We run product demonstrations in showrooms and at trade fairs, and staff now hold samples in their hands beside a loose monitor. We need a wheeled display robot that is pushed into place and plugged in. It then shows pictures and messages while it moves a small tool or sample to and fro in front of visitors.

1. 20 machines a year, for dry indoor use.
2. At most 600 mm wide, 500 mm deep and 1,550 mm high with all controls, but without leads. At most 40 kg, so that two people can lift it over a sill.
3. One person rolls it over level floors. In its place it stands firm, on floors up to 5 mm out across its footprint.
4. In public places it withstands a level push at its top of 20% of its weight.
5. A picture of at least 8.5 inches, its middle 1,050 to 1,350 mm above the floor.
6. The tool moves in a straight, level line over at least 170 mm, at 200 mm/s with 0.5 kg. It pushes with 20 N, 26 N at peak, and never with more than 50 N against a person.
7. Our tools have four M4 screws on a 30 mm square, a 16 mm spigot 3 mm long in the middle, and a 4 mm pin 22 mm from it.
8. Staff set the tool's height by hand over 300 mm, from 650 mm above the floor or lower, with at most 100 N. It stays where it is left, and can be locked. The control survives 200 N of leaning.
9. At least 600 mm of clear height over the front half of the base, apart from whatever carries the tool.
10. At least 25 mm for fingers wherever powered travel closes a gap (ISO 13854).
11. An emergency stop to ISO 13850, 600 to 1,700 mm above the floor.
12. 100 to 240 V through an IEC C13 cord, 108 W at most. Commands come from a computer by USB type B lead, or run from memory.

**Design reasoning**

**What the numbers ask for**

Three demands pull against each other. The screen must sit at about 1.2 m, the footprint is small, and visitors may lean on the top. So mass belongs in the floor and the head must be light. The moving work is small: 0.5 kg, 20 N and 200 mm/s along a level line, so gravity does not load the powered axis. The height changes only now and then, by hand.

**Two posts with an open space between**

A low box base and a screen head are joined by two 40 mm slotted aluminium posts, 1,322 long and 380 between centres. A single column would use less profile. But the height adjustment wraps right round its post, and cables cannot run on the outside of that post. With two, the left post guides the arm and the right one carries the head's cables.

Frames of 20 mm profile, tied by sawn angle brackets, make the two boxes. A welded frame would need a jig and straightening. At 20 machines a year, sawn profile needs neither, and its slots take every panel screw.

**Weight low, and the tipping it cannot cure**

The floor plate is 6 mm steel: 420 × 400 × 6 mm is nearly 8 kg, 60 mm above the floor. The base panels are 1.2 mm steel. The head panels are 1.5 mm aluminium, at 4 kg/m² against 9.4 for that steel. I budget 32 kg, but the pieces add up to about 36.

The worst push is to the left, where the arm hangs. With an estimated 191 mm from the centre of mass to the tipping edge, 356 N × 191 / 1,390 gives 49 N, or 14% of the weight. Reaching 20% takes about 278 mm on every side, which is 556 mm of depth where 500 is allowed. So each levelling foot has a lug for an M8 floor anchor. In public places the lugs are swung outward and bolted down. Where a hall forbids drilling, they must be bolted to a loose steel plate that reaches those 278 mm, and the buyer asked to allow its extra depth. Two people must lift the machine onto that plate, since its raised feet would catch on the edge. Neither that plate nor the guard that point 10 of the check asks for is in the model that follows, and both hold up its release.

**Rolling, then standing**

Four bought 40 mm castors, rated at 25 kg each, carry it. Four M10 feet then lift the castors 2 mm off the floor. On bare studs the feet could be screwed up by 15 mm, and would clear the floor by 13. The front feet turn in tapped steel blocks and the rear ones in the posts' own cores. The castors stand well inside the feet so that they can swivel, and an estimated 24 N at the top tips the machine on them. It must be pushed by its base. Someone will still push the head, so each stud has a steel sleeve above its lock nut, 10.6 mm long in front and 20.6 behind. The sleeves let the feet rise by only 7 mm: 7 − 2 leaves 5 mm, and they catch the machine sooner as it leans. The push it then bears is to be tested.

**A straight line from one motor**

A folding arm could reach as far, but it needs two coordinated joints for a straight line, and its elbow swings out sideways. A slide needs one motor. The tool plate rides on a 12 mm miniature rail, 250 long, on a milled aluminium bed.

A screw of 8 mm lead would have to turn at 1,500 rpm for 200 mm/s. A 20-tooth pulley on a 2 mm pitch belt moves 40 mm a turn, so the motor turns at 300 rpm. The NEMA 17 stepper gives 0.42 N m at 1.7 A. I set its driver to 0.8 A: 0.42 × 0.8 / 1.7 = 0.2 N m, and at the pulley's 6.37 mm radius that is 31 N at stall. I expect about 22 N at full speed. The moving 0.85 kg needs only 1.7 N to reach speed in 0.1 s.

The plate travels 197 mm between rubber buffers. The rail has room for 204, but the switches' lead behind the plate would then leave a finger only about 20 mm. The limit switches are first touched about 8 mm before each end, which leaves some 181 mm.

**A height that stays where it is left**

A plain clamp would drop the arm when it is loosened. A screw of 2 mm lead holds, but needs 150 turns for 300 mm. I choose a rack on the back of the post and an 18-tooth pinion of module 1: π × 18 = 56.5 mm a turn, or 5.3 turns.

A rack does not hold by itself, so friction must. Four springs press an acetal gib on the post with about 270 N. With friction at the gib and at the rear liners, the drag is an estimated 80 to 150 N against the loaded arm's 46 N. The springs sit low, on average 25 mm below the saddle's middle, while the rear liners end 50 above it. That gives 270 N × 75 mm = 20 N m to hold the saddle flat. At rest, all 46 N hung at mid-arm, 202 mm out, make 9 N m. Winding up adds the pinion's thrust: 196 N × 34 mm upward and 71 N × 95 mm off the rack make 7 N m each. The total of 23 N m is too much, so before release the saddle must be made taller, or the arm's true centre of mass worked out to clear it. Whether the saddle stays flat then is to be tested.

Winding up against the most drag takes (150 + 46) N × 9 mm = 1.8 N m, or 64 N at the 55 mm handwheel. A star knob locks the saddle: 1 N m on its M6 thread presses a brass shoe on the post with about 800 N. Screw heads in the post's outer slot stop both ends.

**How the pieces are made**

At this volume nothing earns a mould or a die.

- Panels, tray and sheet brackets are laser cut, and bent where needed.
- Bars and posts are sawn from anodised profile, and the feet's sleeves from steel tube.
- The saddle, bed and tool plate are milled from 6061. Dowels set the saddle square round the post.
- Liners and gib are acetal, faced to thickness, because they set the fit on the post.
- Rack and pinion are C45. The shaft is ground 42CrMo4 in two bought bushes.

The rail, belt, motor, bearings, supply, driver, screen and switches are bought.

**Mains below, 24 V above**

The fused inlet and the 24 V, 108 W supply stay in the base, where posts and steel panels are earthed. Only 24 V and signals go up to the head, in three cables along the right post. The screen is a 9.7-inch panel computer. The stop button has two contacts: one drops the motor driver's supply, the other cuts its step inputs.

The limit switches' lead must follow the lift. A coil 200 mm long when shut hangs from the head and is drawn to between 226 and 526 mm, so it is always taut. The motor's cable has a loose turn between the right post and the arm. Plugs with 3, 4, 5, 6 and 8 pins cannot be swapped.

**Order of building, and of repair**

Castors go on the floor plate first, then posts, base frame and feet. The wired tray follows, then the head frame and the display. The slide is built on the bench, and its saddle closes round the left post after the rack is on. Cables are run and tested, and the last panels close it. For service every panel unscrews, once the leads, plugs and glands on it are undone. The belt is endless, and slackening the idler by 6 mm lets it over the flanges.

**Check against the brief**

1. Volume and use: met. No piece needs its own mould or die, and the slide's only seals are its wipers.
2. Size: met, at about 530 × 447 × 1,392 mm; missed on the loose plate, at about 556 mm deep. Mass: met as drawn, at about 36 kg without that plate. The guard of point 10 has under 4 kg left, so the machine is to be weighed with it on.
3. Rolling: met on level floors if pushed by the base. Levelling: met for thread, since a rear stud let out by 5 mm keeps 13 in the post. The foot bases do not tilt, so on such a floor they bear on an edge, and how firmly it stands there is to be tested.
4. Push at the top: missed standing free, at 14%. Bolted down, to be tested, also on the loose plate over a floor 5 mm out, because its 278 mm leave nothing to spare.
5. Picture: met, at 9.7 inches and 1,207 mm.
6. Stroke: met, at about 181 mm. A straight, level line: to be tested, since the saddle's fit on the post sets it. Steady force on a person: met, at 31 N; the first knock at full speed is to be tested. 20 N at full speed and the 26 N peak: to be tested. The 22 N expected at full speed is short of that peak; if the buyer wants it there, the driver needs about 1 A, which stalls at 39 N.
7. Tool fit: met. The recess is 4 mm deep, the pin's hole 6 and the threads 8; the buyer must confirm that the pins are shorter than their hole.
8. Height: met, with the tool face from 575 to 875 mm. Hand force, 64 N expected, and holding: to be tested. Leaning: 200 N at the wheel's far end, 188 mm beyond the bush, puts 225 MPa in the 12 mm shaft, whose hardened and tempered steel yields at 650 or more. Whether the locked saddle also stays put is to be tested; if it slides down to its stop, the clamp must press harder.
9. Clear height: met, at about 690 mm beside the arm and its cable.
10. Fingers: 26.5 mm at the tool plate's front end when the buffer is touched. The buffer's 3 mm wall may give by only 1.5, which is to be measured; if it gives more, the stroke must be shortened. A tool that overhangs the plate narrows the gaps at both ends, so the buyer must be asked for the tools' sizes. At its rear end the plate stops 33.5 mm from the bracket, and the switches' lead that crosses there stands out 6.2: 33.5 − 6.2 leaves 27 mm, to be measured, since no clip holds the lead flat where it crosses. Missed under the arm, where the belt clamp closes on its buffers and the belt runs onto open wheels; only the 31 N limit protects a finger there. A fixed guard must keep fingers out from above, from below and from the sides; how the clamp passes it is to be worked out, and its weight comes off the saddle's margin against sliding.
11. Stop: height met, at 1,107 mm. Its two circuits are to be tested, and their performance level worked out to ISO 13849-1.
12. Supply: met, with a C14 inlet and a 100 to 240 V supply. The machine uses 24 V × 0.9 A + 5 V × 0.5 A = 24 W before losses, of the 108 allowed. Commands: the USB socket is there; running them by lead and from memory is to be tested.

design.py (build123d, millimetres) builds the pieces and their assembly, and ends with product, the parts list, where each made piece names the folder of its shop programs. Its other words: bodies: what moves as one, the first standing still; joins: how the copies of a body hold; joints: a tree, each at 0 in the pose drawn; stops: copies that meet at the end of a range; couples: gears, screws, belts and cables; followers: pushed along until they touch; springs: their two ends; cables: drawn only; order: each copy with the way it comes from, and how far; show: about six seconds of the product at work; carries: the load of its use; yearly: how many are made in a year; spec: the ratings, loads, sizes and flows of such a product; drives: what moves each axis; tools: tool points with their payload. Part 1 of 4:

FILE: design.py
"""Display robot: a box base on feet and castors, two posts, a head with a screen, and a slide arm on the left post."""
import math

from build123d import *


# ---------------------------------------------------------------- screws
CLEAR = {3: 3.4, 4: 4.5, 5: 5.5, 8: 9, 10: 11}  # clearance holes by thread, ISO 273
PITCH = {2: 0.4, 3: 0.5, 4: 0.7, 5: 0.8, 6: 1, 8: 1.25, 10: 1.5, 12: 1.75}
BUTTON_HEAD = {3: (5.7, 1.65, 2), 4: (7.6, 2.2, 2.5), 5: (9.5, 2.75, 3)}  # ISO 7380: across, high, key
CAP_HEAD = {2: (3.8, 2, 1.5), 3: (5.5, 3, 2.5), 4: (7, 4, 3), 5: (8.5, 5, 4), 8: (13, 8, 6)}  # ISO 4762
SUNK_HEAD = {3: (6.72, 1.86, 2), 4: (8.96, 2.48, 2.5)}  # ISO 10642
NUT = {3: (5.5, 2.4), 4: (7, 3.2), 10: (16, 8.4)}  # ISO 4032: across flats, high
LOCK_NUT_H = 5  # ISO 10511, M4
WASHER = {3: (3.2, 7, 0.5), 4: (4.3, 9, 0.8), 5: (5.3, 10, 1)}  # ISO 7089: bore, across, thick
LARGE_WASHER = (4.3, 12, 1)  # ISO 7093, M4; it bridges a post's slot
CONTACT_WASHER = (4.1, 14, 1.2)  # NF E 25-511 L, M4, as tightened; it bridges the slot too
DOWEL_D, DOWEL_L, DOWEL_PRESS, DOWEL_SLIP = 4, 16, 3.98, 4.03  # ISO 2338, and its reamed holes
WELD_STUD_L, WELD_FLANGE, WELD_FLANGE_T, WELD_NECK = 8, 5.5, 1, 2  # ISO 13918 PT, M4
STANDOFF_HOLE, CLINCH_HOLE, STUD_HOLE = 4.2, 5.4, 4  # press-in M3 standoff, M4 nut and M4 stud

# ---------------------------------------------------------------- slotted profiles
BAR, BAR_R, BAR_CORE = 20, 1.5, 4.2  # profile 20, slot 6
BAR_SLOT = [(3.1, 0), (3.1, 1.6), (5.5, 1.6), (5.5, 3.3), (2.8, 6)]  # half a slot: across, deep
BAR_VOID = [(8.2, 2.7), (6.1, 2.7), (2.8, 6)]  # a quarter of the hollow in profile 20 x 40
POST, POST_R, POST_CORE = 40, 3, 8.5  # profile 40, slot 8
POST_SLOT = [(4.1, 0), (4.1, 4.5), (10, 4.5), (10, 8), (5.8, 12.2)]
POST_VOID, POST_VOID_PITCH = 6.5, 30  # the hollow corners
POST_TAP = 40  # M10 in the lower end, for the rear foot
END_CAP, END_CAP_PIN = 4, 6
CORNER_LEG, CORNER_T, CORNER_W, CORNER_HOLE = 25, 3, 18, 15  # corner bracket
GUSSET_LEG, GUSSET_T, GUSSET_W, GUSSET_HOLE = 50, 5, 38, 30  # post gusset

# ---------------------------------------------------------------- base and head; y = 0 is the back of the posts
WIDTH = 420
FLOOR_Z, FLOOR_T = 60, 6  # a thick floor plate keeps the centre of mass low
BASE_D, BASE_H = 400, 263
HEAD_D, HEAD_H, HEAD_Z = 320, 362, 1026
BASE_Z = FLOOR_Z + FLOOR_T
POST_L = HEAD_Z + HEAD_H - BASE_Z
POST_X, POST_Y = (WIDTH - POST) / 2, -POST / 2
BAR_X = (WIDTH - BAR) / 2
FRONT_BAR_L, REAR_BAR_L, HEAD_BAR_L = WIDTH - 2 * BAR, WIDTH - 2 * POST, HEAD_D - BAR - POST
BASE_SHEET, HEAD_SHEET = 1.2, 1.5
SEAM, PANEL_R = 0.5, 1.5  # each panel ends a seam short of the frame's edge
SIDES = (-1, 1)


def edge_screws(left, right, height):
    """Corners and mid-sides of an upright panel."""
    rows = (height - BAR) / 2
    return [(u, v) for u in (left, 0, right) for v in (-rows, 0, rows) if u or v]


def lid_screws(depth, side_places):
    """Along the four bars under a lying panel."""
    edge = (depth - BAR) / 2
    return ([(u, -edge) for u in (-150, 0, 150)] + [(u, edge) for u in (-130, 0, 130)]
            + [(s * BAR_X, v) for s in SIDES for v in side_places])


BASE_SCREW_PLACES = (-130, 0, 130)
BASE_FRONT_SCREWS = edge_screws(-BAR_X, BAR_X, BASE_H)
BASE_SIDE_SCREWS = ([(u, s * (BASE_H - BAR) / 2) for u in BASE_SCREW_PLACES for s in SIDES]
                    + [(u, s * 66) for u in ((BAR - BASE_D) / 2, (BASE_D - POST) / 2) for s in SIDES])
BASE_REAR_SCREWS = edge_screws(-POST_X, POST_X, BASE_H)
BASE_TOP_SCREWS = lid_screws(BASE_D, BASE_SCREW_PLACES)
HEAD_FRONT_SCREWS = edge_screws(-BAR_X, BAR_X, HEAD_H)
HEAD_SIDE_SCREWS = edge_screws((BAR - HEAD_D) / 2, (HEAD_D - POST) / 2, HEAD_H)
HEAD_REAR_SCREWS = edge_screws(-POST_X, POST_X, HEAD_H)
HEAD_LID_SCREWS = lid_screws(HEAD_D, (-90, 70))
VENT_W, VENT_L, VENT_PITCH, VENT_COUNT = 4, 40, 12, 15  # one row of vent slots
FLOOR_VENTS, BASE_VENTS, HEAD_VENTS = [(0, -135)], [(0, 70)], [(0, -110), (0, 110)]  # middles of the rows

# Feet and castors, from the middle of the floor plate
BLOCK, BLOCK_T, FOOT_INSET, BLOCK_SCREW_INSET = 50, 10, 27, 40
FOOT_SLEEVE_D, FOOT_SLEEVE_L = 16, 20.6  # above the rear lock nuts, and a block's thickness shorter in front; they let the feet rise by 7
BLOCK_SCREWS = [(BAR / 2, BLOCK_SCREW_INSET), (BLOCK_SCREW_INSET, BAR / 2)]  # from the plate's corner
FRONT_FEET = [(s * (WIDTH / 2 - FOOT_INSET), FOOT_INSET - BASE_D / 2) for s in SIDES]
REAR_FEET = [(s * POST_X, (BASE_D - POST) / 2) for s in SIDES]
FOOT_SCREWS = [(s * (WIDTH / 2 - u), v - BASE_D / 2) for s in SIDES for u, v in BLOCK_SCREWS]
FLOOR_SCREWS = ([(s * BAR_X, v) for s in SIDES for v in (-20, 120)]
                + [(u, s * (BASE_D - BAR) / 2) for s in SIDES for u in (-70, 70)])
CASTORS = [(s * u, v) for u, v in ((135, -125), (127, 160)) for s in SIDES]  # they swivel clear of the raised feet
CASTOR_PITCH = 28
CASTOR_HOLES = [(s * CASTOR_PITCH / 2, t * CASTOR_PITCH / 2) for s in SIDES for t in SIDES]
CASTOR_SCREWS = [(u + du, v + dv) for u, v in CASTORS for du, dv in CASTOR_HOLES]
# Each foot has a lug for an M8 floor anchor. Where the public can lean on the machine, the lugs are swung outward and bolted down.
LUG_REACH, LUG_R = 50, 12  # from the stud to the anchor, and round the anchor
FRONT_LUG, REAR_LUG = -20, 15  # until then they point to the rear, so many degrees inward, clear of the castors

# Electrics in the base, from the middle of the tray
TRAY_W, TRAY_D, TRAY_T, TRAY_H, TRAY_R, TRAY_LIFT = 330, 190, 2, 18, 2, 10
TRAY_SCREWS = [(s * 155, t * 75) for s in SIDES for t in SIDES]
SUPPLY_AT, SUPPLY_HOLES = (-90, -15), [(s * 52.5, t * 38.5) for s in SIDES for t in SIDES]
SUPPLY_SCREWS = [(SUPPLY_AT[0] - v, SUPPLY_AT[1] + u) for u, v in SUPPLY_HOLES]
DRIVER_AT, DRIVER_PITCH = (120, -15), 88
DRIVER_SCREWS = [(DRIVER_AT[0], DRIVER_AT[1] + s * DRIVER_PITCH / 2) for s in SIDES]
BOARD_T, BOARD_R, BOARD_HOLE, BOARD_INSET, BOARD_LIFT = 1.6, 2, 3.2, 5, 8
PLUG_H = 7  # the cables end so far up in the boards' plugs
CONTROL_AT, CONTROL_W, CONTROL_D = (22, -15), 110, 100
CONTROL_PLUGS = {"supply": (-32, 41), "head": (-4, 41), "stop": (26, 41), "driver power": (47, 20), "driver signals": (47, -12),
                 "controls": (26, -43), "host": (-26, -43)}
TRAY_STUDS = [(-115, 72), (-20, 72), (20, -76), (85, 72)]
INLET_AT, INLET_CUT, INLET_PITCH = (-100, -20), (27.5, 47.5), 40  # IEC 60320 C14 with fuse and switch, in the rear panel
PANEL_STUD, POST_EARTH_Z = (-50, -45), 200  # the rear panel's earth; the other panels have theirs in the middle
HOST_AT, HOST_CUT, HOST_PITCH = (100, -20), (13, 12), 29  # USB type B socket, in the rear panel
GLANDS, GLAND_HOLE = {"stop": (122, 148), "head": (96, 148), "controls": (109, 125)}, 12.2  # M12, in the base's top
MOTOR_SOCKET, SOCKET_HOLE = (152, 142), 16.2  # GX16-4, in the base's top
HEAD_CABLE_D, ARM_CABLE_D = 6, 5


def board_holes(width, depth, at=(0, 0)):
    return [(at[0] + s * (width / 2 - BOARD_INSET), at[1] + t * (depth / 2 - BOARD_INSET)) for s in SIDES for t in SIDES]


# Display, from the middle of the window
OPENING_W, OPENING_H, OPENING_X = 272, 194, -10
VIEW_W, VIEW_H = 198, 149  # the bezel's opening, for a screen of 9.7 inches
BEZEL_W, BEZEL_H, BEZEL_INSET, BEZEL_LIFT = 300, 220, 6, 18
BEZEL_SCREWS = [(s * (BEZEL_W / 2 - BEZEL_INSET), t * (BEZEL_H / 2 - BEZEL_INSET)) for s in (-1, 0, 1) for t in (-1, 0, 1) if s or t]
SCREEN_SCREWS = [(s * 100, t * 50) for s in SIDES for t in SIDES]  # VESA 200 x 100, M4
CHASSIS_W, CHASSIS_H, CHASSIS_T = 416, 246, 2
CHASSIS_SCREWS = [(s * BAR_X - OPENING_X, t * 90) for s in SIDES for t in SIDES]
CHASSIS_PORT = (156, 86)  # lets the box on the screen's back through
BUTTONS, BUTTON_HOLE = {"reset": (40, -40), "start": (40, -100)}, 16.2  # in the head's right side
STOP_AT, STOP_HOLE = (-45, -100), 22.3  # beside the start button, 1107 above the floor (ISO 13850: 600 to 1700)
HEAD_SOCKETS = {8: (148, 70), 5: (118, 100), 6: (148, 100)}  # GX16 by pins: controls, 24 V and link, stop

# The limit switches' coiled lead rises through the head's floor to a bracket on the left post.
# Shut, the coil is 200 long; the lift draws it out to between 226 and 526, so it always hangs taut.
COIL_R, COIL_TURNS, COIL_TAIL = 7.5, 40, 28  # mean radius; from a clip to the first turn
GROMMET_AT, GROMMET_HOLE, GROMMET_BORE = (-156, 98), 38, 35  # in the head's floor
LEAD_Z, LEAD_T, LEAD_R = 1170, 2, 2  # the bracket, whose sizes count from the post's slot and the height of its clip
LEAD_W, LEAD_BACK, LEAD_LOW, LEAD_TOP, LEAD_OUT, LEAD_CORNER = 70, 12, -10, 95, 38, 3
LEAD_SCREWS, LEAD_STANDOFF, LEAD_SOCKET = [(0, 10), (0, 70)], (-31.5, 0), (-42, 22)  # the GX16-3 sits in the flange

# ---------------------------------------------------------------- arm; from the bracket's face, the post's centre line and the bed's top
ARM_Z, LIFT_RANGE = 646, (-96, 204)
SADDLE_H, SADDLE_Z = 100, 10  # height, and its middle, from which the saddle's other heights count
LINER_W, LINER_T, LINER_PLAY, LINER_LEAD, LINER_SINK = 38, 3, 0.3, 1, 0.2  # the screw heads lie a little under the face
LINER_SCREWS = (-38, 38)
STRIP_W, STRIP_L, STRIP_X, STRIP_PITCH = 11, 80, 14, 60  # the rear liners, on both sides of the rack
STRIP_Z = (SADDLE_H - STRIP_L) / 2
# Four springs press the gib on the post with 270 N: that takes up the play, and drags with 80 to 150 N against the loaded arm's 46 N
GIB_T, GIB_GAP = 7.5, 1  # faced on both sides; on the thickest post it still floats by more than 0.5
GIB_HOLE, GIB_DOWELS = 4.1, (-2, 40)
SPRING_WIRE, SPRING_D, SPRING_COILS, SPRING_FREE, SPRING_L = 1.4, 10, 4.5, 17, 12
SPRINGS = [(s * 10, z) for z in (-42, -8) for s in SIDES]  # low, where the arm's weight and the pinion's thrust bear
SPRING_POCKET, GIB_POCKET = 10.5, 4.5  # across, and deep in the gib
BRACKET_POCKET = SPRING_L - GIB_POCKET - GIB_GAP
BRACKET_T, BACK_T, CHEEK_T = 10, 10, 25
SADDLE_IN = POST / 2 + LINER_PLAY + LINER_T  # from the post's centre line to a cheek
SADDLE_FRONT, SADDLE_REAR = POST / 2 + GIB_T + GIB_GAP, POST / 2 + LINER_T  # and to bracket and back
SADDLE_OUT, CHEEK_X = SADDLE_IN + CHEEK_T, SADDLE_IN + CHEEK_T / 2
SADDLE_Y = BRACKET_T + SADDLE_FRONT  # the post's centre line
FRONT_SCREWS, FRONT_DOWELS, REAR_SCREWS, REAR_DOWELS = (-40, 40), (-25, 25), (-20, 40), (-5, 25)  # in a cheek's edges
SIDE_BARS, ARM_L = (-62, 82), 327
SIDE_BAR_TAP = 15  # M5 in both ends
BRACKET_LOW, BRACKET_CORNER, BRACKET_SHOULDER, BRACKET_R, BRACKET_COVE = -66, 12, 34, 2, 10
CROSS_BAR_L, CROSS_BAR_X, KEY_HOLE = 232, 32, 4.5
CLAMP_Z, KNOB_THREAD, KNOB_STUD = -10, 6, 30  # a star knob locks the height that is set
SHOE_D, SHOE_L, SHOE_BEVEL, SHOE_SEAT, SHOE_SEAT_L = 20, 8, 0.5, 20.5, 5.5

MODULE, PRESSURE_ANGLE, BACKLASH, ROOT_R = 1, 20, 0.08, 0.3
RACK_W, RACK_T, RACK_GAPS, RACK_LAND = 14, 6, 103, 18  # a plain land at each end takes the screw
PINION_TEETH, PINION_W, PINION_HUB, PINION_HUB_L, PINION_Z = 18, 16, 15, 9, -45
CROSS_PIN, CROSS_PIN_L = 3, 14  # ISO 8752
TOOTH_PITCH, PINION_R = math.pi * MODULE, PINION_TEETH * MODULE / 2
RACK_L = round(RACK_GAPS * TOOTH_PITCH) + 2 * RACK_LAND
PINION_Y = POST / 2 + RACK_T - MODULE + PINION_R  # from the post's centre line
LIFT_RATIO = math.radians(PINION_R)  # mm a degree
BOSS_H, BOSS_T, CHANNEL_CLEAR = 36, 25, 1  # the back is thick round the pinion, and has a channel for the rack
CASE_H, CASE_DEPTH, CASE_R, END_PLAY, PUNCH_HOLE = 29, 22, 5.5, 0.25, 4.5  # the pinion's pocket
BUSH_BORE, BUSH_D, BUSH_L, BUSH_LEAD = 12, 14, 15, 0.5  # wrapped bushes
SPINDLE_L, SPINDLE_PLAY = 180, 0.05  # the pinion shaft, from pinion to handwheel
SPINDLE_SEAT, SPINDLE_SEAT_L, SPINDLE_FLAT, SPINDLE_FLAT_L, FIT_PLAY = 10, 22, 4, 8, 0.04
WHEEL_D, WHEEL_RIM, WHEEL_BEVEL, GRIP_L, CAP_T, CAP_R = 55, 14, 2, 26, 8, 3
GRIP_BORE, GLUE_PLAY, CAP_SINK, CAP_SINK_D = 45, 0.1, 3, 11

BED_W, BED_T = 30, 16
BED_SEAT, BED_SEAT_L, BED_SEAT_R, BED_SEAT_PLAY = 1.5, 38, 3.5, 0.08  # a pocket in the bracket sets the bed level
RAIL_L, RAIL_W, RAIL_H, RAIL_PITCH, RAIL_Y = 250, 12, 8, 25, -ARM_L / 2  # miniature rail 12
SHOULDER_H = 1.5
CARRIAGE_L, CARRIAGE_H, CARRIAGE_PITCH, CARRIAGE_Y = 45.4, 13, 20, -256
RAIL_SCREWS = [RAIL_Y + (k + 0.5) * RAIL_PITCH - RAIL_L / 2 for k in range(RAIL_L // RAIL_PITCH)]
STROKE, STROKE_Y = 197, RAIL_Y - 3.5  # its middle lies forward of the rail's, to leave room for fingers behind the tool plate
SLIDE_RANGE = [STROKE_Y - CARRIAGE_Y + s * STROKE / 2 for s in SIDES]
BUFFER_D, BUFFER_L, BUFFER_PIN_L = 10, 14, 24  # rubber sleeves on dowels, which the belt clamp meets
BED_SCREWS = [(s * 9, -BAR / 2) for s in SIDES]  # in both ends, level with the cross bar's lower slot
PLATE_W, PLATE_D, PLATE_T, PLATE_R = 116, 70, 12, 3
PLATE_SINK, PLATE_SINK_D = 7, 6.5  # counterbores for M3
PLATE_X = sum(SIDE_BARS) / 2
TOOL_PITCH, TOOL_TAP = 30, 8  # the tool face: four blind M4 on a square about the carriage's middle
TOOL_HOLES = [(s * TOOL_PITCH / 2, t * TOOL_PITCH / 2) for s in SIDES for t in SIDES]
TOOL_PILOT, TOOL_PILOT_DEPTH, TOOL_DOWEL, TOOL_DOWEL_DEPTH = 16, 4, (0, 22), 6  # H7 recess and dowel hole that locate a tool
CARRIAGE_SCREWS = [(s * CARRIAGE_PITCH / 2, t * CARRIAGE_PITCH / 2) for s in SIDES for t in SIDES]

MOTOR, MOTOR_L, MOTOR_PITCH, MOTOR_PILOT, MOTOR_HOLE = 42.3, 40, 31, 22, 22.3  # NEMA 17
DRIVE_X, MOTOR_Y, MOTOR_Z = 15, -304, -48
BELT_PITCH, BELT_W, BELT_TEETH, PULLEY_TEETH, BELT_Z = 2, 6, 300, 20, -29.5  # GT2; there is room for it between the wheels and the bed
BELT_BACK, BELT_LAND = 0.376, 0.254  # outside and inside the pitch line
BELT_TOOTH = [(0.216, 0.706), (0.481, 0.471), (0.68, 0)]  # half a tooth: along, below the land
PULLEY_R = PULLEY_TEETH * BELT_PITCH / (2 * math.pi)
BELT_CENTRES = (BELT_TEETH - PULLEY_TEETH) * BELT_PITCH / 2
IDLER_Y = MOTOR_Y + BELT_CENTRES
HANGER_T, HANGER_R, HANGER_Z, HANGER_TOP = 3, 4, -BED_T / 2, -1  # the bent brackets of motor and idler; a key reaches their screws under the side bar
MOTOR_HANGER_W, MOTOR_HANGER_OUT, MOTOR_HANGER_SCREWS = 44, 23, (0, 14)
IDLER_HANGER_W, IDLER_HANGER_OUT, IDLER_HANGER_Y, IDLER_HANGER_Z, IDLER_HANGER_SCREWS = 36, 9, -4, -40, (-14, 2)
SLACKEN, TIGHTEN = 6, 2  # the idler's travel in its slots; slackened, the belt goes over the flanges
IDLER_D, IDLER_FLANGE, IDLER_FACE, IDLER_L, IDLER_LAND = 10.8, 16, 7, 9, 6
BEARING_BORE, BEARING_D, BEARING_W, BEARING_RING = 3, 7, 3, 4.3  # 683
BEARING_SEAT, LEAD_IN = BEARING_D - 0.01, 0.3  # a light press
AXLE_COLLAR, AXLE_COLLAR_L, AXLE_SHOULDER, AXLE_STEP, AXLE_TIP = 8, 2.5, 4.2, 0.5, 1.1
AXLE_THREAD, AXLE_RELIEF, AXLE_HOLE = 9, (3, 1.5), 4.2
AXLE_JOURNAL, AXLE_FLATS = BEARING_BORE - 0.02, 7  # the inner rings slide on with retaining compound; a spanner holds the collar
CLIP_GROOVE, CLIP_D, CLIP_T, CLIP_GROOVE_W = 2.3, 6, 0.6, 0.7  # DIN 6799
CLAMP_W, CLAMP_T, JAW_T, JAW_H, JAW_PITCH, JAW_GROOVE = 22, 8, 5, 20, 12, 1.5  # belt clamp
CHANNEL_W, CHANNEL_DEPTH, CLAMP_TAP = 6.5, 0.55, 8  # the channel squeezes the belt's back a little
CLAMP_X = round(DRIVE_X + PULLEY_R - BELT_LAND, 1)
CLAMP_H = CARRIAGE_H - BELT_Z + JAW_H / 2
CLAMP_SCREWS = [(CLAMP_X + CLAMP_T / 2, s * 6) for s in SIDES]
BUFFER_PLACES = [STROKE_Y + s * (STROKE + CLAMP_W + BUFFER_D) / 2 for s in SIDES]
SWITCH_Y, SWITCH_Z, SWITCH_PITCH, SWITCH_T = 95.5, -11.2, 9.5, 6.4  # each side of the stroke's middle
TRIM_T, TRIM_H, TRIM_OUT, TRIM_IN, TRIM_SLOTS = 5, 15, 10, 33, (16, 27)  # a switch's plate, from the switch's middle
TRIM = 1.5  # slid so far up or down, each switch is set to be pressed 0.6 past its click
TRIM_SCREWS = [STROKE_Y + s * (SWITCH_Y - slot) for s in SIDES for slot in TRIM_SLOTS]
CAM_L, CAM_W, CAM_T, CAM_FLAT, CAM_TIP, CAM_TAP = 26, 8, 10, 12, 6, 6  # works the limit switches
CAM_X = -BED_W / 2 - TRIM_T - SWITCH_T / 2
CAM_SCREWS = [(CAM_X, s * 4.5) for s in SIDES]
LEAD_CLIP, BED_CLIP_Z, MOTOR_CLIP_X = (17, 38), -5, 135  # screws of the cable clips on bracket, bed and cross bar
SPARE_AT, SPARE_R = (240, -250, -50), 40  # the turn in the motor's cable that the lift draws on
HEAD_CLIPS_Z, MOTOR_CLIPS_Z = (460, 660, 860), (430, 490)  # on the right post

UP = (Align.CENTER, Align.CENTER, Align.MIN)
DOWN = (Align.CENTER, Align.CENTER, Align.MAX)


# ================================================================ frame
def slot_outline(half):
    """A T-slot that opens toward +x, its mouth at the origin."""
    return [(-deep, across) for across, deep in half] + [(-deep, -across) for across, deep in reversed(half)]


def bar_section():
    with BuildSketch() as section:
        RectangleRounded(BAR, BAR, BAR_R)
        with PolarLocations(BAR / 2, 4):
            Polygon(*slot_outline(BAR_SLOT), align=None, mode=Mode.SUBTRACT)
        Circle(BAR_CORE / 2, mode=Mode.SUBTRACT)
    return section.sketch


def cross_bar_section():
    half_void = BAR_VOID + [(-x, y) for x, y in reversed(BAR_VOID)]
    with BuildSketch() as section:
        RectangleRounded(BAR, 2 * BAR, BAR_R)
        for side in SIDES:
            with Locations((0, side * BAR / 2)):
                with PolarLocations(BAR / 2, 3, start_angle=90 * side - 90, angular_range=270):
                    Polygon(*slot_outline(BAR_SLOT), align=None, mode=Mode.SUBTRACT)
                Circle(BAR_CORE / 2, mode=Mode.SUBTRACT)
        Polygon(*half_void, *[(-x, -y) for x, y in half_void], align=None, mode=Mode.SUBTRACT)
    return section.sketch


def post_section():
    with BuildSketch() as section:
        RectangleRounded(POST, POST, POST_R)
        with PolarLocations(POST / 2, 4):
            Polygon(*slot_outline(POST_SLOT), align=None, mode=Mode.SUBTRACT)
        with GridLocations(POST_VOID_PITCH, POST_VOID_PITCH, 2, 2):
            Circle(POST_VOID / 2, mode=Mode.SUBTRACT)
        Circle(POST_CORE / 2, mode=Mode.SUBTRACT)
    return section.sketch


def frame_bar(length):
    with BuildPart() as bar:
        extrude(bar_section(), amount=length / 2, both=True)
    return bar.part


def make_base_upright():
    return frame_bar(BASE_H)


def make_head_upright():
    return frame_bar(HEAD_H)


def make_front_bar():
    return frame_bar(FRONT_BAR_L)


def make_rear_bar():  # the base's side bars are the same piece
    return frame_bar(REAR_BAR_L)


def make_head_side_bar():
    return frame_bar(HEAD_BAR_L)


def make_post():
    with BuildPart() as post:
        extrude(post_section(), amount=POST_L / 2, both=True)
        with Locations((0, 0, -POST_L / 2)):
            Cylinder(10 / 2, POST_TAP, align=UP, mode=Mode.SUBTRACT)  # M10
    return post.part


def angle_section(leg, wall):
    with BuildSketch() as section:
        Rectangle(leg, wall, align=Align.MIN)
        Rectangle(wall, leg, align=Align.MIN)
    return section.sketch


def make_corner_bracket():
    with BuildPart() as bracket:
        extrude(angle_section(CORNER_LEG, CORNER_T), amount=CORNER_W / 2, both=True)
        with Locations(Plane((CORNER_HOLE, CORNER_T, 0), z_dir=(0, 1, 0)), Plane((CORNER_T, CORNER_HOLE, 0), z_dir=(1, 0, 0))):
            Hole(CLEAR[5] / 2, CORNER_T)
    return bracket.part


def make_post_gusset():
    with BuildPart() as gusset:
        extrude(angle_section(GUSSET_LEG, GUSSET_T), amount=GUSSET_W / 2, both=True)
        with Locations(Plane((GUSSET_T, GUSSET_HOLE, 0), z_dir=(1, 0, 0))):
            Hole(CLEAR[8] / 2, GUSSET_T)
        with Locations(*[Plane((GUSSET_HOLE, GUSSET_T, s * (POST - BAR) / 2), z_dir=(0, 1, 0)) for s in SIDES]):
            Hole(CLEAR[5] / 2, GUSSET_T)  # one for each hand
    return gusset.part


def vent_slots(rows):
    """The middle of every slot in the given rows."""
    return [(u + (k - (VENT_COUNT - 1) / 2) * VENT_PITCH, v) for u, v in rows for k in range(VENT_COUNT)]


FLOOR_HOLES = [(FLOOR_SCREWS + FOOT_SCREWS, CLEAR[5]), (CASTOR_SCREWS, CLEAR[4])]


def make_floor_plate():
    with BuildPart() as plate:
        with BuildSketch():
            RectangleRounded(WIDTH, BASE_D, PANEL_R)
            with Locations(*FRONT_FEET, *REAR_FEET):
                Circle(CLEAR[10] / 2, mode=Mode.SUBTRACT)
            with Locations(*vent_slots(FLOOR_VENTS)):
                SlotOverall(VENT_L, FLOOR_T, rotation=90, mode=Mode.SUBTRACT)  # as wide as the plate is thick
        extrude(amount=FLOOR_T)
        for places, diameter in FLOOR_HOLES:
            with Locations(*places):
                Hole(diameter / 2)
        with Locations(*TRAY_SCREWS):
            Hole(4 / 2)  # M4
    return plate.part


def make_foot_block():
    with BuildPart() as block:
        Box(BLOCK, BLOCK, BLOCK_T, align=Align.MIN)
        with Locations((FOOT_INSET, FOOT_INSET)):
            Hole(10 / 2)  # M10
        with Locations(*BLOCK_SCREWS):
            Hole(CLEAR[5] / 2)
    return block.part


def make_front_foot_sleeve():
    return sleeve(CLEAR[10], FOOT_SLEEVE_D, FOOT_SLEEVE_L - BLOCK_T)


def make_rear_foot_sleeve():
    return sleeve(CLEAR[10], FOOT_SLEEVE_D, FOOT_SLEEVE_L)


# ================================================================ panels
def panel_blank(width, height, screws, skirt=0):
    """A panel on a face of the frame, with its screw holes; a skirt makes it longer downward."""
    with BuildSketch() as blank:
        with Locations((0, -skirt / 2)):
            RectangleRounded(width - 2 * SEAM, height + skirt - 2 * SEAM, PANEL_R)
        with Locations(*screws):
            Circle(CLEAR[4] / 2, mode=Mode.SUBTRACT)
    return blank.sketch


def make_base_front_panel():
    with BuildPart() as panel:
        extrude(panel_blank(WIDTH, BASE_H, BASE_FRONT_SCREWS, skirt=FLOOR_T), amount=BASE_SHEET)
    return panel.part


def make_base_side_panel():
    with BuildPart() as panel:
        extrude(panel_blank(BASE_D, BASE_H, BASE_SIDE_SCREWS), amount=BASE_SHEET)
    return panel.part


def make_base_rear_panel():
    with BuildPart() as panel:
        with BuildSketch():
            add(panel_blank(WIDTH, BASE_H, BASE_REAR_SCREWS))
            for place, opening, pitch in ((INLET_AT, INLET_CUT, INLET_PITCH), (HOST_AT, HOST_CUT, HOST_PITCH)):
                with Locations(place):
                    RectangleRounded(*opening, 2, mode=Mode.SUBTRACT)
                    with GridLocations(pitch, 0, 2, 1):
                        Circle(CLEAR[3] / 2, mode=Mode.SUBTRACT)
            with Locations(*vent_slots(BASE_VENTS)):
                SlotOverall(VENT_L, VENT_W, rotation=90, mode=Mode.SUBTRACT)
        extrude(amount=BASE_SHEET)
    return panel.part


def make_base_top_panel():
    with BuildPart() as panel:
        with BuildSketch():
            add(panel_blank(WIDTH, BASE_D, BASE_TOP_SCREWS))
            with Locations(*[(s * POST_X, BASE_D / 2 + POST_Y) for s in SIDES]):
                RectangleRounded(POST + 2 * SEAM, POST + 2 * SEAM, PANEL_R, mode=Mode.SUBTRACT)
            with Locations(*GLANDS.values()):
                Circle(GLAND_HOLE / 2, mode=Mode.SUBTRACT)
            with Locations(MOTOR_SOCKET):
                Circle(SOCKET_HOLE / 2, mode=Mode.SUBTRACT)
        extrude(amount=BASE_SHEET)
    return panel.part


def make_head_front_panel():
    with BuildPart() as panel:
        with BuildSketch():
            add(panel_blank(WIDTH, HEAD_H, HEAD_FRONT_SCREWS))
            with Locations((OPENING_X, 0)):
                RectangleRounded(OPENING_W, OPENING_H, PANEL_R, mode=Mode.SUBTRACT)
        extrude(amount=HEAD_SHEET)
    return panel.part


def make_head_left_panel():
    with BuildPart() as panel:
        extrude(panel_blank(HEAD_D, HEAD_H, HEAD_SIDE_SCREWS), amount=HEAD_SHEET)
    return panel.part


def make_head_right_panel():
    with BuildPart() as panel:
        with BuildSketch():
            add(panel_blank(HEAD_D, HEAD_H, HEAD_SIDE_SCREWS))
            with Locations(*BUTTONS.values()):
                Circle(BUTTON_HOLE / 2, mode=Mode.SUBTRACT)
            with Locations(STOP_AT):
                Circle(STOP_HOLE / 2, mode=Mode.SUBTRACT)
        extrude(amount=HEAD_SHEET)
    return panel.part


def make_head_rear_panel():
    with BuildPart() as panel:
        with BuildSketch():
            add(panel_blank(WIDTH, HEAD_H, HEAD_REAR_SCREWS))
            with Locations(*vent_slots(HEAD_VENTS)):
                SlotOverall(VENT_L, VENT_W, rotation=90, mode=Mode.SUBTRACT)
        extrude(amount=HEAD_SHEET)
    return panel.part


def make_head_top_panel():
    with BuildPart() as panel:
        extrude(panel_blank(WIDTH, HEAD_D, HEAD_LID_SCREWS), amount=HEAD_SHEET)
    return panel.part


def make_head_floor_panel():
    with BuildPart() as panel:
        with BuildSketch():
            add(panel_blank(WIDTH, HEAD_D, HEAD_LID_SCREWS))
            with Locations(*[(s * POST_X, HEAD_D / 2 + POST_Y) for s in SIDES]):
                RectangleRounded(POST + 2 * SEAM, POST + 2 * SEAM, PANEL_R, mode=Mode.SUBTRACT)
            with Locations(*[(s * BAR_X, (BAR - HEAD_D) / 2) for s in SIDES]):
                RectangleRounded(BAR + 2 * SEAM, BAR + 2 * SEAM, PANEL_R, mode=Mode.SUBTRACT)
            with Locations(*HEAD_SOCKETS.values()):
                Circle(SOCKET_HOLE / 2, mode=Mode.SUBTRACT)
            with Locations(GROMMET_AT):
                Circle(GROMMET_HOLE / 2, mode=Mode.SUBTRACT)
        extrude(amount=HEAD_SHEET)
    return panel.part


# ================================================================ tray, board, display and lead bracket
TRAY_HOLES = [(TRAY_SCREWS, CLEAR[4]), (SUPPLY_SCREWS, CLEAR[3]), (DRIVER_SCREWS, CLINCH_HOLE), (TRAY_STUDS, STUD_HOLE),
              (board_holes(CONTROL_W, CONTROL_D, CONTROL_AT), STANDOFF_HOLE)]


def make_tray():
    with BuildPart() as tray:
        with BuildSketch(Plane.YZ) as section:
            Rectangle(TRAY_D, TRAY_H, align=(Align.CENTER, Align.MIN))
            with Locations((0, TRAY_T)):
                Rectangle(TRAY_D - 2 * TRAY_T, TRAY_H, align=(Align.CENTER, Align.MIN), mode=Mode.SUBTRACT)
            fillet(section.vertices().group_by(Axis.Y)[1], TRAY_R)
            fillet(section.vertices().group_by(Axis.Y)[0], TRAY_R + TRAY_T)
        extrude(amount=TRAY_W / 2, both=True)
        for places, diameter in TRAY_HOLES:
            with Locations(*places):
                Hole(diameter / 2)
    return tray.part


def make_control_board():
    with BuildPart() as board:
        with BuildSketch():
            RectangleRounded(CONTROL_W, CONTROL_D, BOARD_R)
            with Locations(*board_holes(CONTROL_W, CONTROL_D)):
                Circle(BOARD_HOLE / 2, mode=Mode.SUBTRACT)
        extrude(amount=BOARD_T)
    return board.part


def make_display_chassis():
    with BuildPart() as chassis:
        with BuildSketch():
            with Locations((-OPENING_X, 0)):
                RectangleRounded(CHASSIS_W, CHASSIS_H, 3)
            for places, diameter in ((CHASSIS_SCREWS + SCREEN_SCREWS, CLEAR[4]), (BEZEL_SCREWS, STANDOFF_HOLE)):
                with Locations(*places):
                    Circle(diameter / 2, mode=Mode.SUBTRACT)
            RectangleRounded(*CHASSIS_PORT, 3, mode=Mode.SUBTRACT)
        extrude(amount=CHASSIS_T)
    return chassis.part


def make_bezel():
    with BuildPart() as bezel:
        with BuildSketch():
            RectangleRounded(BEZEL_W, BEZEL_H, PANEL_R)
            RectangleRounded(VIEW_W, VIEW_H, PANEL_R, mode=Mode.SUBTRACT)
            with Locations(*BEZEL_SCREWS):
                Circle(CLEAR[3] / 2, mode=Mode.SUBTRACT)
        extrude(amount=HEAD_SHEET)
    return bezel.part


def make_lead_bracket():  # the web lies on z = 0, against the post; y is up
    inside = LEAD_TOP - LEAD_T
    with BuildPart() as bracket:
        with BuildSketch(Plane.YZ.offset(LEAD_BACK)) as section:
            Polygon((LEAD_LOW, 0), (LEAD_TOP, 0), (LEAD_TOP, LEAD_OUT), (inside, LEAD_OUT), (inside, LEAD_T), (LEAD_LOW, LEAD_T), align=None)
            fillet(section.vertices().sort_by_distance((inside, LEAD_T))[0], LEAD_R)
            fillet(section.vertices().sort_by_distance((LEAD_TOP, 0))[0], LEAD_R + LEAD_T)
        extrude(amount=-LEAD_W)
        fillet(bracket.edges().filter_by(Axis.Z).group_by(Axis.Y)[0] + bracket.edges().filter_by(Axis.Y).group_by(Axis.Z)[-1], LEAD_CORNER)
        with Locations(*LEAD_SCREWS, LEAD_STANDOFF):
            Hole(CLEAR[4] / 2)
        with Locations(Plane((LEAD_SOCKET[0], LEAD_TOP, LEAD_SOCKET[1]), z_dir=(0, 1, 0))):
            Hole(SOCKET_HOLE / 2, LEAD_T)
    return bracket.part


# ================================================================ saddle, clamp and lift
def on_cheeks(heights, middle=0):
    return [(s * CHEEK_X, middle + z) for s in SIDES for z in heights]


LINER_HOLES = [(0, z) for z in LINER_SCREWS]
STRIP_HOLES = [(0, s * STRIP_PITCH / 2) for s in SIDES]
STRIP_SCREWS = [(s * STRIP_X, STRIP_Z + z) for s in SIDES for _, z in STRIP_HOLES]
BRACKET_OUTLINE = [(SIDE_BARS[0] - BAR / 2, BAR), (SIDE_BARS[0] - BAR / 2, BRACKET_LOW + BRACKET_CORNER),
                   (SIDE_BARS[0] - BAR / 2 + BRACKET_CORNER, BRACKET_LOW), (SADDLE_OUT + BRACKET_CORNER, BRACKET_LOW),
                   (SIDE_BARS[1] + BAR / 2, -BAR), (SIDE_BARS[1] + BAR / 2, BAR), (SADDLE_OUT, BRACKET_SHOULDER),
                   (SADDLE_OUT, SADDLE_Z + SADDLE_H / 2), (-SADDLE_OUT, SADDLE_Z + SADDLE_H / 2)]
BRACKET_BOLTS = on_cheeks(FRONT_SCREWS, SADDLE_Z) + [(x, BAR / 2) for x in SIDE_BARS]
BRACKET_DOWELS = on_cheeks(FRONT_DOWELS, SADDLE_Z) + [(0, SADDLE_Z + z) for z in GIB_DOWELS]
BRACKET_SPRINGS = [(x, SADDLE_Z + z) for x, z in SPRINGS]
BED_SINK = (10.5, 5.2)  # counterbore for the bed's screws, behind the gib
CHEEK_TAP, LINER_TAP, BED_TAP, DOWEL_DEPTH = 13, 7, 15, 10  # depths of threads and dowel holes
CASE_L = PINION_W + PINION_HUB_L + 2 * END_PLAY
CASE_AT = (PINION_HUB_L / 2, PINION_Z)
CROSS_PIN_X = (PINION_W + PINION_HUB_L) / 2  # from the rack's middle
CHANNEL = (PINION_W + 2 * END_PLAY, RACK_T - LINER_T + CHANNEL_CLEAR)  # wide, deep
BUSH_SEAT = Plane((-SADDLE_OUT, PINION_Z, PINION_Y - SADDLE_REAR), z_dir=(-1, 0, 0))
BUSH_SEAT_L = SADDLE_OUT - CHANNEL[0] / 2


def make_arm_bracket():  # z = 0 is the face toward the post
    with BuildPart() as bracket:
        with BuildSketch() as outline:
            Polygon(*BRACKET_OUTLINE, align=None)
            cove, *corners = outline.vertices().sort_by_distance((SADDLE_OUT, BRACKET_SHOULDER))
            fillet(cove, BRACKET_COVE)
            fillet(corners, BRACKET_R)
        extrude(amount=BRACKET_T)
        with BuildSketch(Plane.XY.offset(BRACKET_T)):
            with Locations((0, -BED_T / 2)):
                RectangleRounded(BED_SEAT_L, BED_T + BED_SEAT_PLAY, BED_SEAT_R)
        extrude(amount=-BED_SEAT, mode=Mode.SUBTRACT)
        with Locations(*BRACKET_BOLTS):
            Hole(CLEAR[5] / 2)
        with Locations(*BRACKET_DOWELS):
            Hole(DOWEL_PRESS / 2)
        with Locations(*[Plane((x, z, 0), z_dir=(0, 0, -1)) for x, z in BED_SCREWS]):
            CounterBoreHole(CLEAR[5] / 2, BED_SINK[0] / 2, BED_SINK[1])
        with Locations(*BRACKET_SPRINGS):
            Cylinder(SPRING_POCKET / 2, BRACKET_POCKET, align=UP, mode=Mode.SUBTRACT)
        with Locations(LEAD_CLIP):
            Hole(4 / 2)  # M4
    return bracket.part


def make_saddle_back():  # z = 0 is the face toward the post; the handwheel lies toward -x
    low = PINION_Z - BOSS_H / 2
    with BuildPart() as back:
        with BuildSketch():
            with Locations((0, low)):
                RectangleRounded(2 * SADDLE_OUT, SADDLE_H / 2 - low, BRACKET_R, align=(Align.CENTER, Align.MIN))
        extrude(amount=BOSS_T)
        with Locations((0, low + BOSS_H, BACK_T)):
            Box(2 * SADDLE_OUT, SADDLE_H, BOSS_T, align=(Align.CENTER, Align.MIN, Align.MIN), mode=Mode.SUBTRACT)
        Box(CHANNEL[0], 2 * SADDLE_H, CHANNEL[1], align=UP, mode=Mode.SUBTRACT)
        with BuildSketch():
            with Locations(CASE_AT):
                RectangleRounded(CASE_L, CASE_H, CASE_R)
        extrude(amount=CASE_DEPTH, mode=Mode.SUBTRACT)
        with Locations(BUSH_SEAT):
            CounterSinkHole(BUSH_D / 2, BUSH_D / 2 + BUSH_LEAD, BUSH_SEAT_L, counter_sink_angle=90)
        for places, diameter in ((on_cheeks(REAR_SCREWS), CLEAR[5]), (on_cheeks(REAR_DOWELS), DOWEL_PRESS),
                                 (STRIP_SCREWS, 3), ([(CROSS_PIN_X, PINION_Z)], PUNCH_HOLE)):  # M3 for the strips
            with Locations(*places):
                Hole(diameter / 2)
    return back.part


def cheek_edges(rear, front_heights, rear_heights):
    """The mouths of holes in a cheek's two edges; rear is the side of x on which the back lies."""
    return [Plane((side * reach, z, -CHEEK_T / 2), z_dir=(side, 0, 0))
            for side, reach, heights in ((-rear, SADDLE_FRONT, front_heights), (rear, SADDLE_REAR, rear_heights)) for z in heights]


def cheek_blank(rear):  # z = 0 is the face toward the post, x = 0 the post's centre line
    with BuildPart() as cheek:
        with Locations((rear * (SADDLE_REAR - SADDLE_FRONT) / 2, 0)):
            Box(SADDLE_FRONT + SADDLE_REAR, SADDLE_H, CHEEK_T, align=DOWN)
        with Locations(*LINER_HOLES):
            Hole(3 / 2, LINER_TAP)  # M3
        with Locations(*cheek_edges(rear, FRONT_SCREWS, REAR_SCREWS)):
            Cylinder(5 / 2, CHEEK_TAP, align=DOWN, mode=Mode.SUBTRACT)  # M5
        with Locations(*cheek_edges(rear, FRONT_DOWELS, REAR_DOWELS)):
            Cylinder(DOWEL_SLIP / 2, DOWEL_DEPTH, align=DOWN, mode=Mode.SUBTRACT)
    return cheek.part


def make_plain_cheek():
    return cheek_blank(1)


def make_clamp_cheek():
    with BuildPart() as cheek:
        add(cheek_blank(-1))
        with Locations((0, CLAMP_Z)):
            CounterBoreHole(KNOB_THREAD / 2, SHOE_SEAT / 2, SHOE_SEAT_L)  # M6, and room for the shoe
    return cheek.part


def slide_pad(width, length, thick, screws=()):
    """An acetal pad whose top runs on the post, with a lead-in at both ends."""
    with BuildPart() as pad:
        Box(width, length, thick, align=UP)
        chamfer(pad.edges().filter_by(Axis.X).group_by(Axis.Z)[-1], LINER_LEAD)
        for u, v in screws:
            with Locations((u, v, thick)):
                CounterSinkHole(CLEAR[3] / 2, SUNK_HEAD[3][0] / 2 + LINER_SINK, counter_sink_angle=90)
    return pad.part


def make_liner():
    return slide_pad(LINER_W, SADDLE_H, LINER_T, LINER_HOLES)


def make_clamp_liner():
    with BuildPart() as liner:
        add(make_liner())
        with Locations((0, CLAMP_Z)):
            Hole(SHOE_SEAT / 2)
    return liner.part


def make_rear_liner():
    return slide_pad(STRIP_W, STRIP_L, LINER_T, STRIP_HOLES)


def make_gib():
    with BuildPart() as gib:
        add(slide_pad(LINER_W, SADDLE_H, GIB_T))
        with Locations(*SPRINGS):
            Cylinder(SPRING_POCKET / 2, GIB_POCKET, align=UP, mode=Mode.SUBTRACT)
        with Locations(*[(0, z) for z in GIB_DOWELS]):
            Hole(GIB_HOLE / 2)
    return gib.part


def make_gib_spring():
    return sleeve(SPRING_D - 2 * SPRING_WIRE, SPRING_D, SPRING_L)


def make_clamp_shoe():
    with BuildPart() as shoe:
        Cylinder(SHOE_D / 2, SHOE_L, align=UP)
        chamfer(shoe.edges().filter_by(GeomType.CIRCLE), SHOE_BEVEL)
    return shoe.part


RACK_SCREWS = [s * (RACK_L - RACK_LAND) / 2 for s in SIDES]


def make_rack():  # it lies along x, on z = 0, with a gap in its middle
    slope, line = math.tan(math.radians(PRESSURE_ANGLE)), RACK_T - MODULE
    half = [(TOOTH_PITCH / 4 + BACKLASH / 2 + rise * slope, line + rise) for rise in (-1.25 * MODULE, MODULE)]
    with BuildSketch() as gap:
        Polygon(*half, *[(-x, z) for x, z in reversed(half)], align=None)
        fillet(gap.vertices().group_by(Axis.Y)[0], ROOT_R)
    with BuildPart() as rack:
        Box(RACK_L, RACK_W, RACK_T, align=UP)
        with BuildSketch(Plane.XZ):
            with GridLocations(TOOTH_PITCH, 0, RACK_GAPS, 1):
                add(gap.sketch)
        extrude(amount=RACK_W, both=True, mode=Mode.SUBTRACT)
        with Locations(*[(x, 0, RACK_T) for x in RACK_SCREWS]):
            CounterSinkHole(CLEAR[4] / 2, SUNK_HEAD[4][0] / 2, counter_sink_angle=90)
    return rack.part


def tooth_flank(radius):
    """The point at a radius on the involute flank of the pinion's tooth that points along x."""
    pressure = math.radians(PRESSURE_ANGLE)
    roll = math.acos(min(1, PINION_R * math.cos(pressure) / radius))
    turn = (TOOTH_PITCH / 2 - BACKLASH) / (2 * PINION_R) + (math.tan(pressure) - pressure) - (math.tan(roll) - roll)
    return radius * math.cos(turn), radius * math.sin(turn)


def make_pinion():  # z = 0 is the middle of the teeth; the hub lies toward -z
    root, base = PINION_R - 1.25 * MODULE, PINION_R * math.cos(math.radians(PRESSURE_ANGLE))
    flank = [tooth_flank(radius) for radius in (root - ROOT_R, base, PINION_R + MODULE / 4, PINION_R + MODULE)]
    other = [(x, -y) for x, y in flank]
    with BuildSketch() as tooth:
        with BuildLine():
            Polyline(flank[1], flank[0], other[0], other[1])
            ThreePointArc(flank[1:])
            ThreePointArc(other[1:])
            RadiusArc(flank[-1], other[-1], PINION_R + MODULE)
        make_face()
    with BuildPart() as pinion:
        with BuildSketch() as wheel:
            Circle(root)
            with PolarLocations(0, PINION_TEETH):
                add(tooth.sketch)
            fillet([v for v in wheel.vertices() if abs(math.hypot(v.X, v.Y) - root) < 0.01], ROOT_R)
        extrude(amount=PINION_W / 2, both=True)
        Cylinder(PINION_HUB / 2, PINION_W / 2 + PINION_HUB_L, align=DOWN)
        with Locations((0, 0, PINION_W / 2)):
            CounterSinkHole(SPINDLE_SEAT / 2, SPINDLE_SEAT / 2 + LEAD_IN, counter_sink_angle=90)
        with Locations(Plane((0, 0, -CROSS_PIN_X), z_dir=(1, 0, 0))):
            Hole(CROSS_PIN / 2)
    return pinion.part


SPINDLE_ENDS = (END_PLAY - PINION_W - PINION_HUB_L, SPINDLE_L + SPINDLE_SEAT_L)


def make_pinion_shaft():  # the pinion's face lies on z = 0
    journal, seat, (tip, end) = (BUSH_BORE - SPINDLE_PLAY) / 2, (SPINDLE_SEAT - FIT_PLAY) / 2, SPINDLE_ENDS
    with BuildPart() as shaft:
        with BuildSketch(Plane.XZ):
            Polygon((0, tip), (seat - BUSH_LEAD, tip), (seat, tip + BUSH_LEAD), (seat, 0), (journal - LEAD_IN, 0), (journal, LEAD_IN),
                    (journal, SPINDLE_L), (seat, SPINDLE_L), (seat, end - BUSH_LEAD), (seat - BUSH_LEAD, end), (0, end), align=None)
        revolve(axis=Axis.Z)
        with Locations((SPINDLE_FLAT, 0, SPINDLE_L + WHEEL_RIM / 2)):  # the set screw's flat
            Box(BUSH_BORE, BUSH_BORE, SPINDLE_FLAT_L, align=(Align.MIN, Align.CENTER, Align.CENTER), mode=Mode.SUBTRACT)
        with Locations(Plane((0, 0, -PINION_W / 2 - CROSS_PIN_X), z_dir=(1, 0, 0))):
            Hole(CROSS_PIN / 2)
    return shaft.part


def make_handwheel_hub():
    with BuildPart() as hub:
        Cylinder(WHEEL_D / 2, WHEEL_RIM, align=UP)
        chamfer(hub.edges().sort_by(Axis.Z)[0], WHEEL_BEVEL)
        Cylinder((GRIP_BORE - GLUE_PLAY) / 2, WHEEL_RIM + GRIP_L, align=UP)
        chamfer(hub.edges().sort_by(Axis.Z)[-1], 1)
        Cylinder(SPINDLE_SEAT / 2, SPINDLE_SEAT_L + 1, align=UP, mode=Mode.SUBTRACT)
        Cone(SPINDLE_SEAT / 2 + 0.5, SPINDLE_SEAT / 2, 0.5, align=UP, mode=Mode.SUBTRACT)
        Hole(5 / 2)  # M5, for the cap
        with Locations(Plane((0, 0, WHEEL_RIM / 2), z_dir=(1, 0, 0))):
            Cylinder(6 / 2, WHEEL_D, align=UP, mode=Mode.SUBTRACT)  # M6, for the set screw
    return hub.part


def make_handwheel_grip():
    with BuildPart() as grip:
        Cylinder(WHEEL_D / 2, GRIP_L, align=UP)
        Hole(GRIP_BORE / 2)
    return grip.part


def make_handwheel_cap():
    with BuildPart() as cap:
        Cylinder(WHEEL_D / 2, CAP_T, align=UP)
        fillet(cap.edges().sort_by(Axis.Z)[-1], CAP_R)
        with Locations((0, 0, CAP_T)):
            CounterBoreHole(CLEAR[5] / 2, CAP_SINK_D / 2, CAP_SINK)
    return cap.part

# ================================================================ slide
BED_SIDE_HOLES = ([(MOTOR_Y + y, HANGER_Z) for y in MOTOR_HANGER_SCREWS] + [(IDLER_Y + y, HANGER_Z) for y in IDLER_HANGER_SCREWS]
                  + [(y, HANGER_Z) for y in TRIM_SCREWS] + [(RAIL_Y, BED_CLIP_Z)])  # y, z
BED_ENDS = [Plane((x, y, z), z_dir=(0, outward, 0)) for x, z in BED_SCREWS for y, outward in ((BED_SEAT, 1), (-ARM_L, -1))]
BUFFER_SEATS = [Plane((BED_W / 2, y, -BED_T / 2), z_dir=(1, 0, 0)) for y in BUFFER_PLACES]
RAIL_TAP, BED_SIDE_TAP = 7, 9


def make_bed():
    with BuildPart() as bed:
        with Locations((0, BED_SEAT)):
            Box(BED_W, ARM_L + BED_SEAT, BED_T, align=(Align.CENTER, Align.MAX, Align.MAX))
        with Locations((RAIL_W / 2, RAIL_Y)):  # the rail lies against this shoulder
            Box((BED_W - RAIL_W) / 2, RAIL_L, SHOULDER_H, align=(Align.MIN, Align.CENTER, Align.MIN))
        with Locations(*[(0, y) for y in RAIL_SCREWS]):
            Cylinder(3 / 2, RAIL_TAP, align=DOWN, mode=Mode.SUBTRACT)  # M3
        with Locations(*BED_ENDS):
            Cylinder(5 / 2, BED_TAP, align=DOWN, mode=Mode.SUBTRACT)  # M5
        with Locations(*[Plane((-BED_W / 2, y, z), z_dir=(-1, 0, 0)) for y, z in BED_SIDE_HOLES]):
            Cylinder(4 / 2, BED_SIDE_TAP, align=DOWN, mode=Mode.SUBTRACT)  # M4
        with Locations(*BUFFER_SEATS):
            Cylinder(DOWEL_PRESS / 2, BUFFER_PIN_L - BUFFER_L, align=DOWN, mode=Mode.SUBTRACT)
    return bed.part


BUFFER_BORE = 3.8  # stretched over its dowel


def make_buffer():
    return sleeve(BUFFER_BORE, BUFFER_D, BUFFER_L)


def make_arm_side_bar():
    with BuildPart() as bar:
        extrude(bar_section(), amount=ARM_L / 2, both=True)
        with Locations(*[Plane((0, 0, s * ARM_L / 2), z_dir=(0, 0, s)) for s in SIDES]):
            Cylinder(5 / 2, SIDE_BAR_TAP, align=DOWN, mode=Mode.SUBTRACT)  # M5
    return bar.part


CROSS_BAR_BOLTS = BED_SCREWS + [(x, BAR / 2) for x in SIDE_BARS]


def make_arm_cross_bar():
    with BuildPart() as bar:
        extrude(cross_bar_section(), amount=CROSS_BAR_L / 2, both=True)
        with Locations(*[Plane((0, z, x - CROSS_BAR_X), z_dir=(1, 0, 0)) for x, z in CROSS_BAR_BOLTS]):
            Cylinder(KEY_HOLE / 2, BAR, mode=Mode.SUBTRACT)  # the key reaches the screw heads in the rear slots
    return bar.part


PLATE_SCREWS = CARRIAGE_SCREWS + CLAMP_SCREWS + CAM_SCREWS


def make_tool_plate():  # the origin lies on the middle of the carriage
    with BuildPart() as plate:
        with BuildSketch():
            with Locations((PLATE_X, 0)):
                RectangleRounded(PLATE_W, PLATE_D, PLATE_R)
        extrude(amount=PLATE_T)
        with Locations(*[(x, y, PLATE_T) for x, y in PLATE_SCREWS]):
            CounterBoreHole(CLEAR[3] / 2, PLATE_SINK_D / 2, PLATE_SINK)
        with Locations(*[(x, y, PLATE_T) for x, y in TOOL_HOLES]):
            Hole(4 / 2, TOOL_TAP)  # M4
        with Locations((0, 0, PLATE_T)):
            Hole(TOOL_PILOT / 2, TOOL_PILOT_DEPTH)
            Cone(TOOL_PILOT / 2, TOOL_PILOT / 2 + LEAD_IN, LEAD_IN, align=DOWN, mode=Mode.SUBTRACT)
            with Locations(TOOL_DOWEL):
                Hole(DOWEL_D / 2, TOOL_DOWEL_DEPTH)
    return plate.part


def hanger_section(out, top):
    """An L whose foot lies on z = 0 and reaches out past the drive's axis, and whose upright lies on the bed's left face."""
    wall = -DRIVE_X - BED_W / 2
    with BuildSketch(Plane.XZ) as section:
        Polygon((out, 0), (out, HANGER_T), (wall, HANGER_T), (wall, top), (wall - HANGER_T, top), (wall - HANGER_T, 0), align=None)
        fillet(section.vertices().sort_by_distance((wall, HANGER_T))[0], HANGER_R)
        fillet(section.vertices().sort_by_distance((wall - HANGER_T, 0))[0], HANGER_R + HANGER_T)
    return section.sketch


def make_motor_bracket():
    with BuildPart() as bracket:
        extrude(hanger_section(MOTOR_HANGER_OUT, HANGER_TOP - MOTOR_Z), amount=MOTOR_HANGER_W / 2, both=True)
        with BuildSketch(Plane.YZ):
            with Locations(*[(y, HANGER_Z - MOTOR_Z) for y in MOTOR_HANGER_SCREWS]):
                Circle(CLEAR[4] / 2)
        extrude(amount=-DRIVE_X - BED_W, mode=Mode.SUBTRACT)
        Hole(MOTOR_HOLE / 2)  # NEMA 17
        with GridLocations(MOTOR_PITCH, MOTOR_PITCH, 2, 2):
            Hole(CLEAR[3] / 2)
    return bracket.part


IDLER_SLOTS = [y - IDLER_HANGER_Y + (SLACKEN - TIGHTEN) / 2 for y in IDLER_HANGER_SCREWS]


def make_idler_bracket():
    with BuildPart() as bracket:
        extrude(hanger_section(IDLER_HANGER_OUT, HANGER_TOP - IDLER_HANGER_Z), amount=IDLER_HANGER_W / 2, both=True)
        with BuildSketch(Plane.YZ):
            with Locations(*[(y, HANGER_Z - IDLER_HANGER_Z) for y in IDLER_SLOTS]):
                SlotCenterToCenter(SLACKEN + TIGHTEN, CLEAR[4])
        extrude(amount=-DRIVE_X - BED_W, mode=Mode.SUBTRACT)
        with Locations((0, -IDLER_HANGER_Y)):
            Hole(AXLE_HOLE / 2)
    return bracket.part


def make_idler():
    with BuildPart() as idler:
        Cylinder(IDLER_FLANGE / 2, IDLER_L)
        with BuildSketch(Plane.XZ):
            with Locations((IDLER_D / 2, 0)):
                Rectangle(IDLER_FLANGE, IDLER_FACE, align=(Align.MIN, Align.CENTER))
        revolve(axis=Axis.Z, mode=Mode.SUBTRACT)
        with Locations(*[Plane((0, 0, s * IDLER_L / 2), z_dir=(0, 0, s)) for s in SIDES]):
            CounterBoreHole(IDLER_LAND / 2, BEARING_SEAT / 2, BEARING_W)
            Cone(BEARING_SEAT / 2, BEARING_SEAT / 2 + LEAD_IN, LEAD_IN, align=DOWN, mode=Mode.SUBTRACT)
    return idler.part


def make_idler_axle():  # the collar stands on z = 0
    seat = AXLE_COLLAR_L + AXLE_STEP
    groove = seat + IDLER_L
    tip = groove + CLIP_GROOVE_W + AXLE_TIP
    journal, (relief_d, relief_w) = AXLE_JOURNAL / 2, AXLE_RELIEF
    with BuildPart() as axle:
        with BuildSketch(Plane.XZ):
            Polygon((0, -AXLE_THREAD), (1.5, -AXLE_THREAD), (2, 0.5 - AXLE_THREAD), (2, -relief_w),  # M4
                    (relief_d / 2, -relief_w), (relief_d / 2, 0), (AXLE_COLLAR / 2, 0), (AXLE_COLLAR / 2, AXLE_COLLAR_L),
                    (AXLE_SHOULDER / 2, AXLE_COLLAR_L), (AXLE_SHOULDER / 2, seat), (journal, seat), (journal, groove),
                    (CLIP_GROOVE / 2, groove), (CLIP_GROOVE / 2, groove + CLIP_GROOVE_W), (journal, groove + CLIP_GROOVE_W),
                    (journal, tip - LEAD_IN), (journal - LEAD_IN, tip), (0, tip), align=None)
        revolve(axis=Axis.Z)
        Box(AXLE_FLATS, 2 * AXLE_COLLAR, 4 * tip, mode=Mode.INTERSECT)
    return axle.part


CLAMP_ENDS = [Plane((y, CLAMP_H - JAW_H / 2, -CLAMP_T / 2), z_dir=(0, 1, 0)) for _, y in CLAMP_SCREWS]
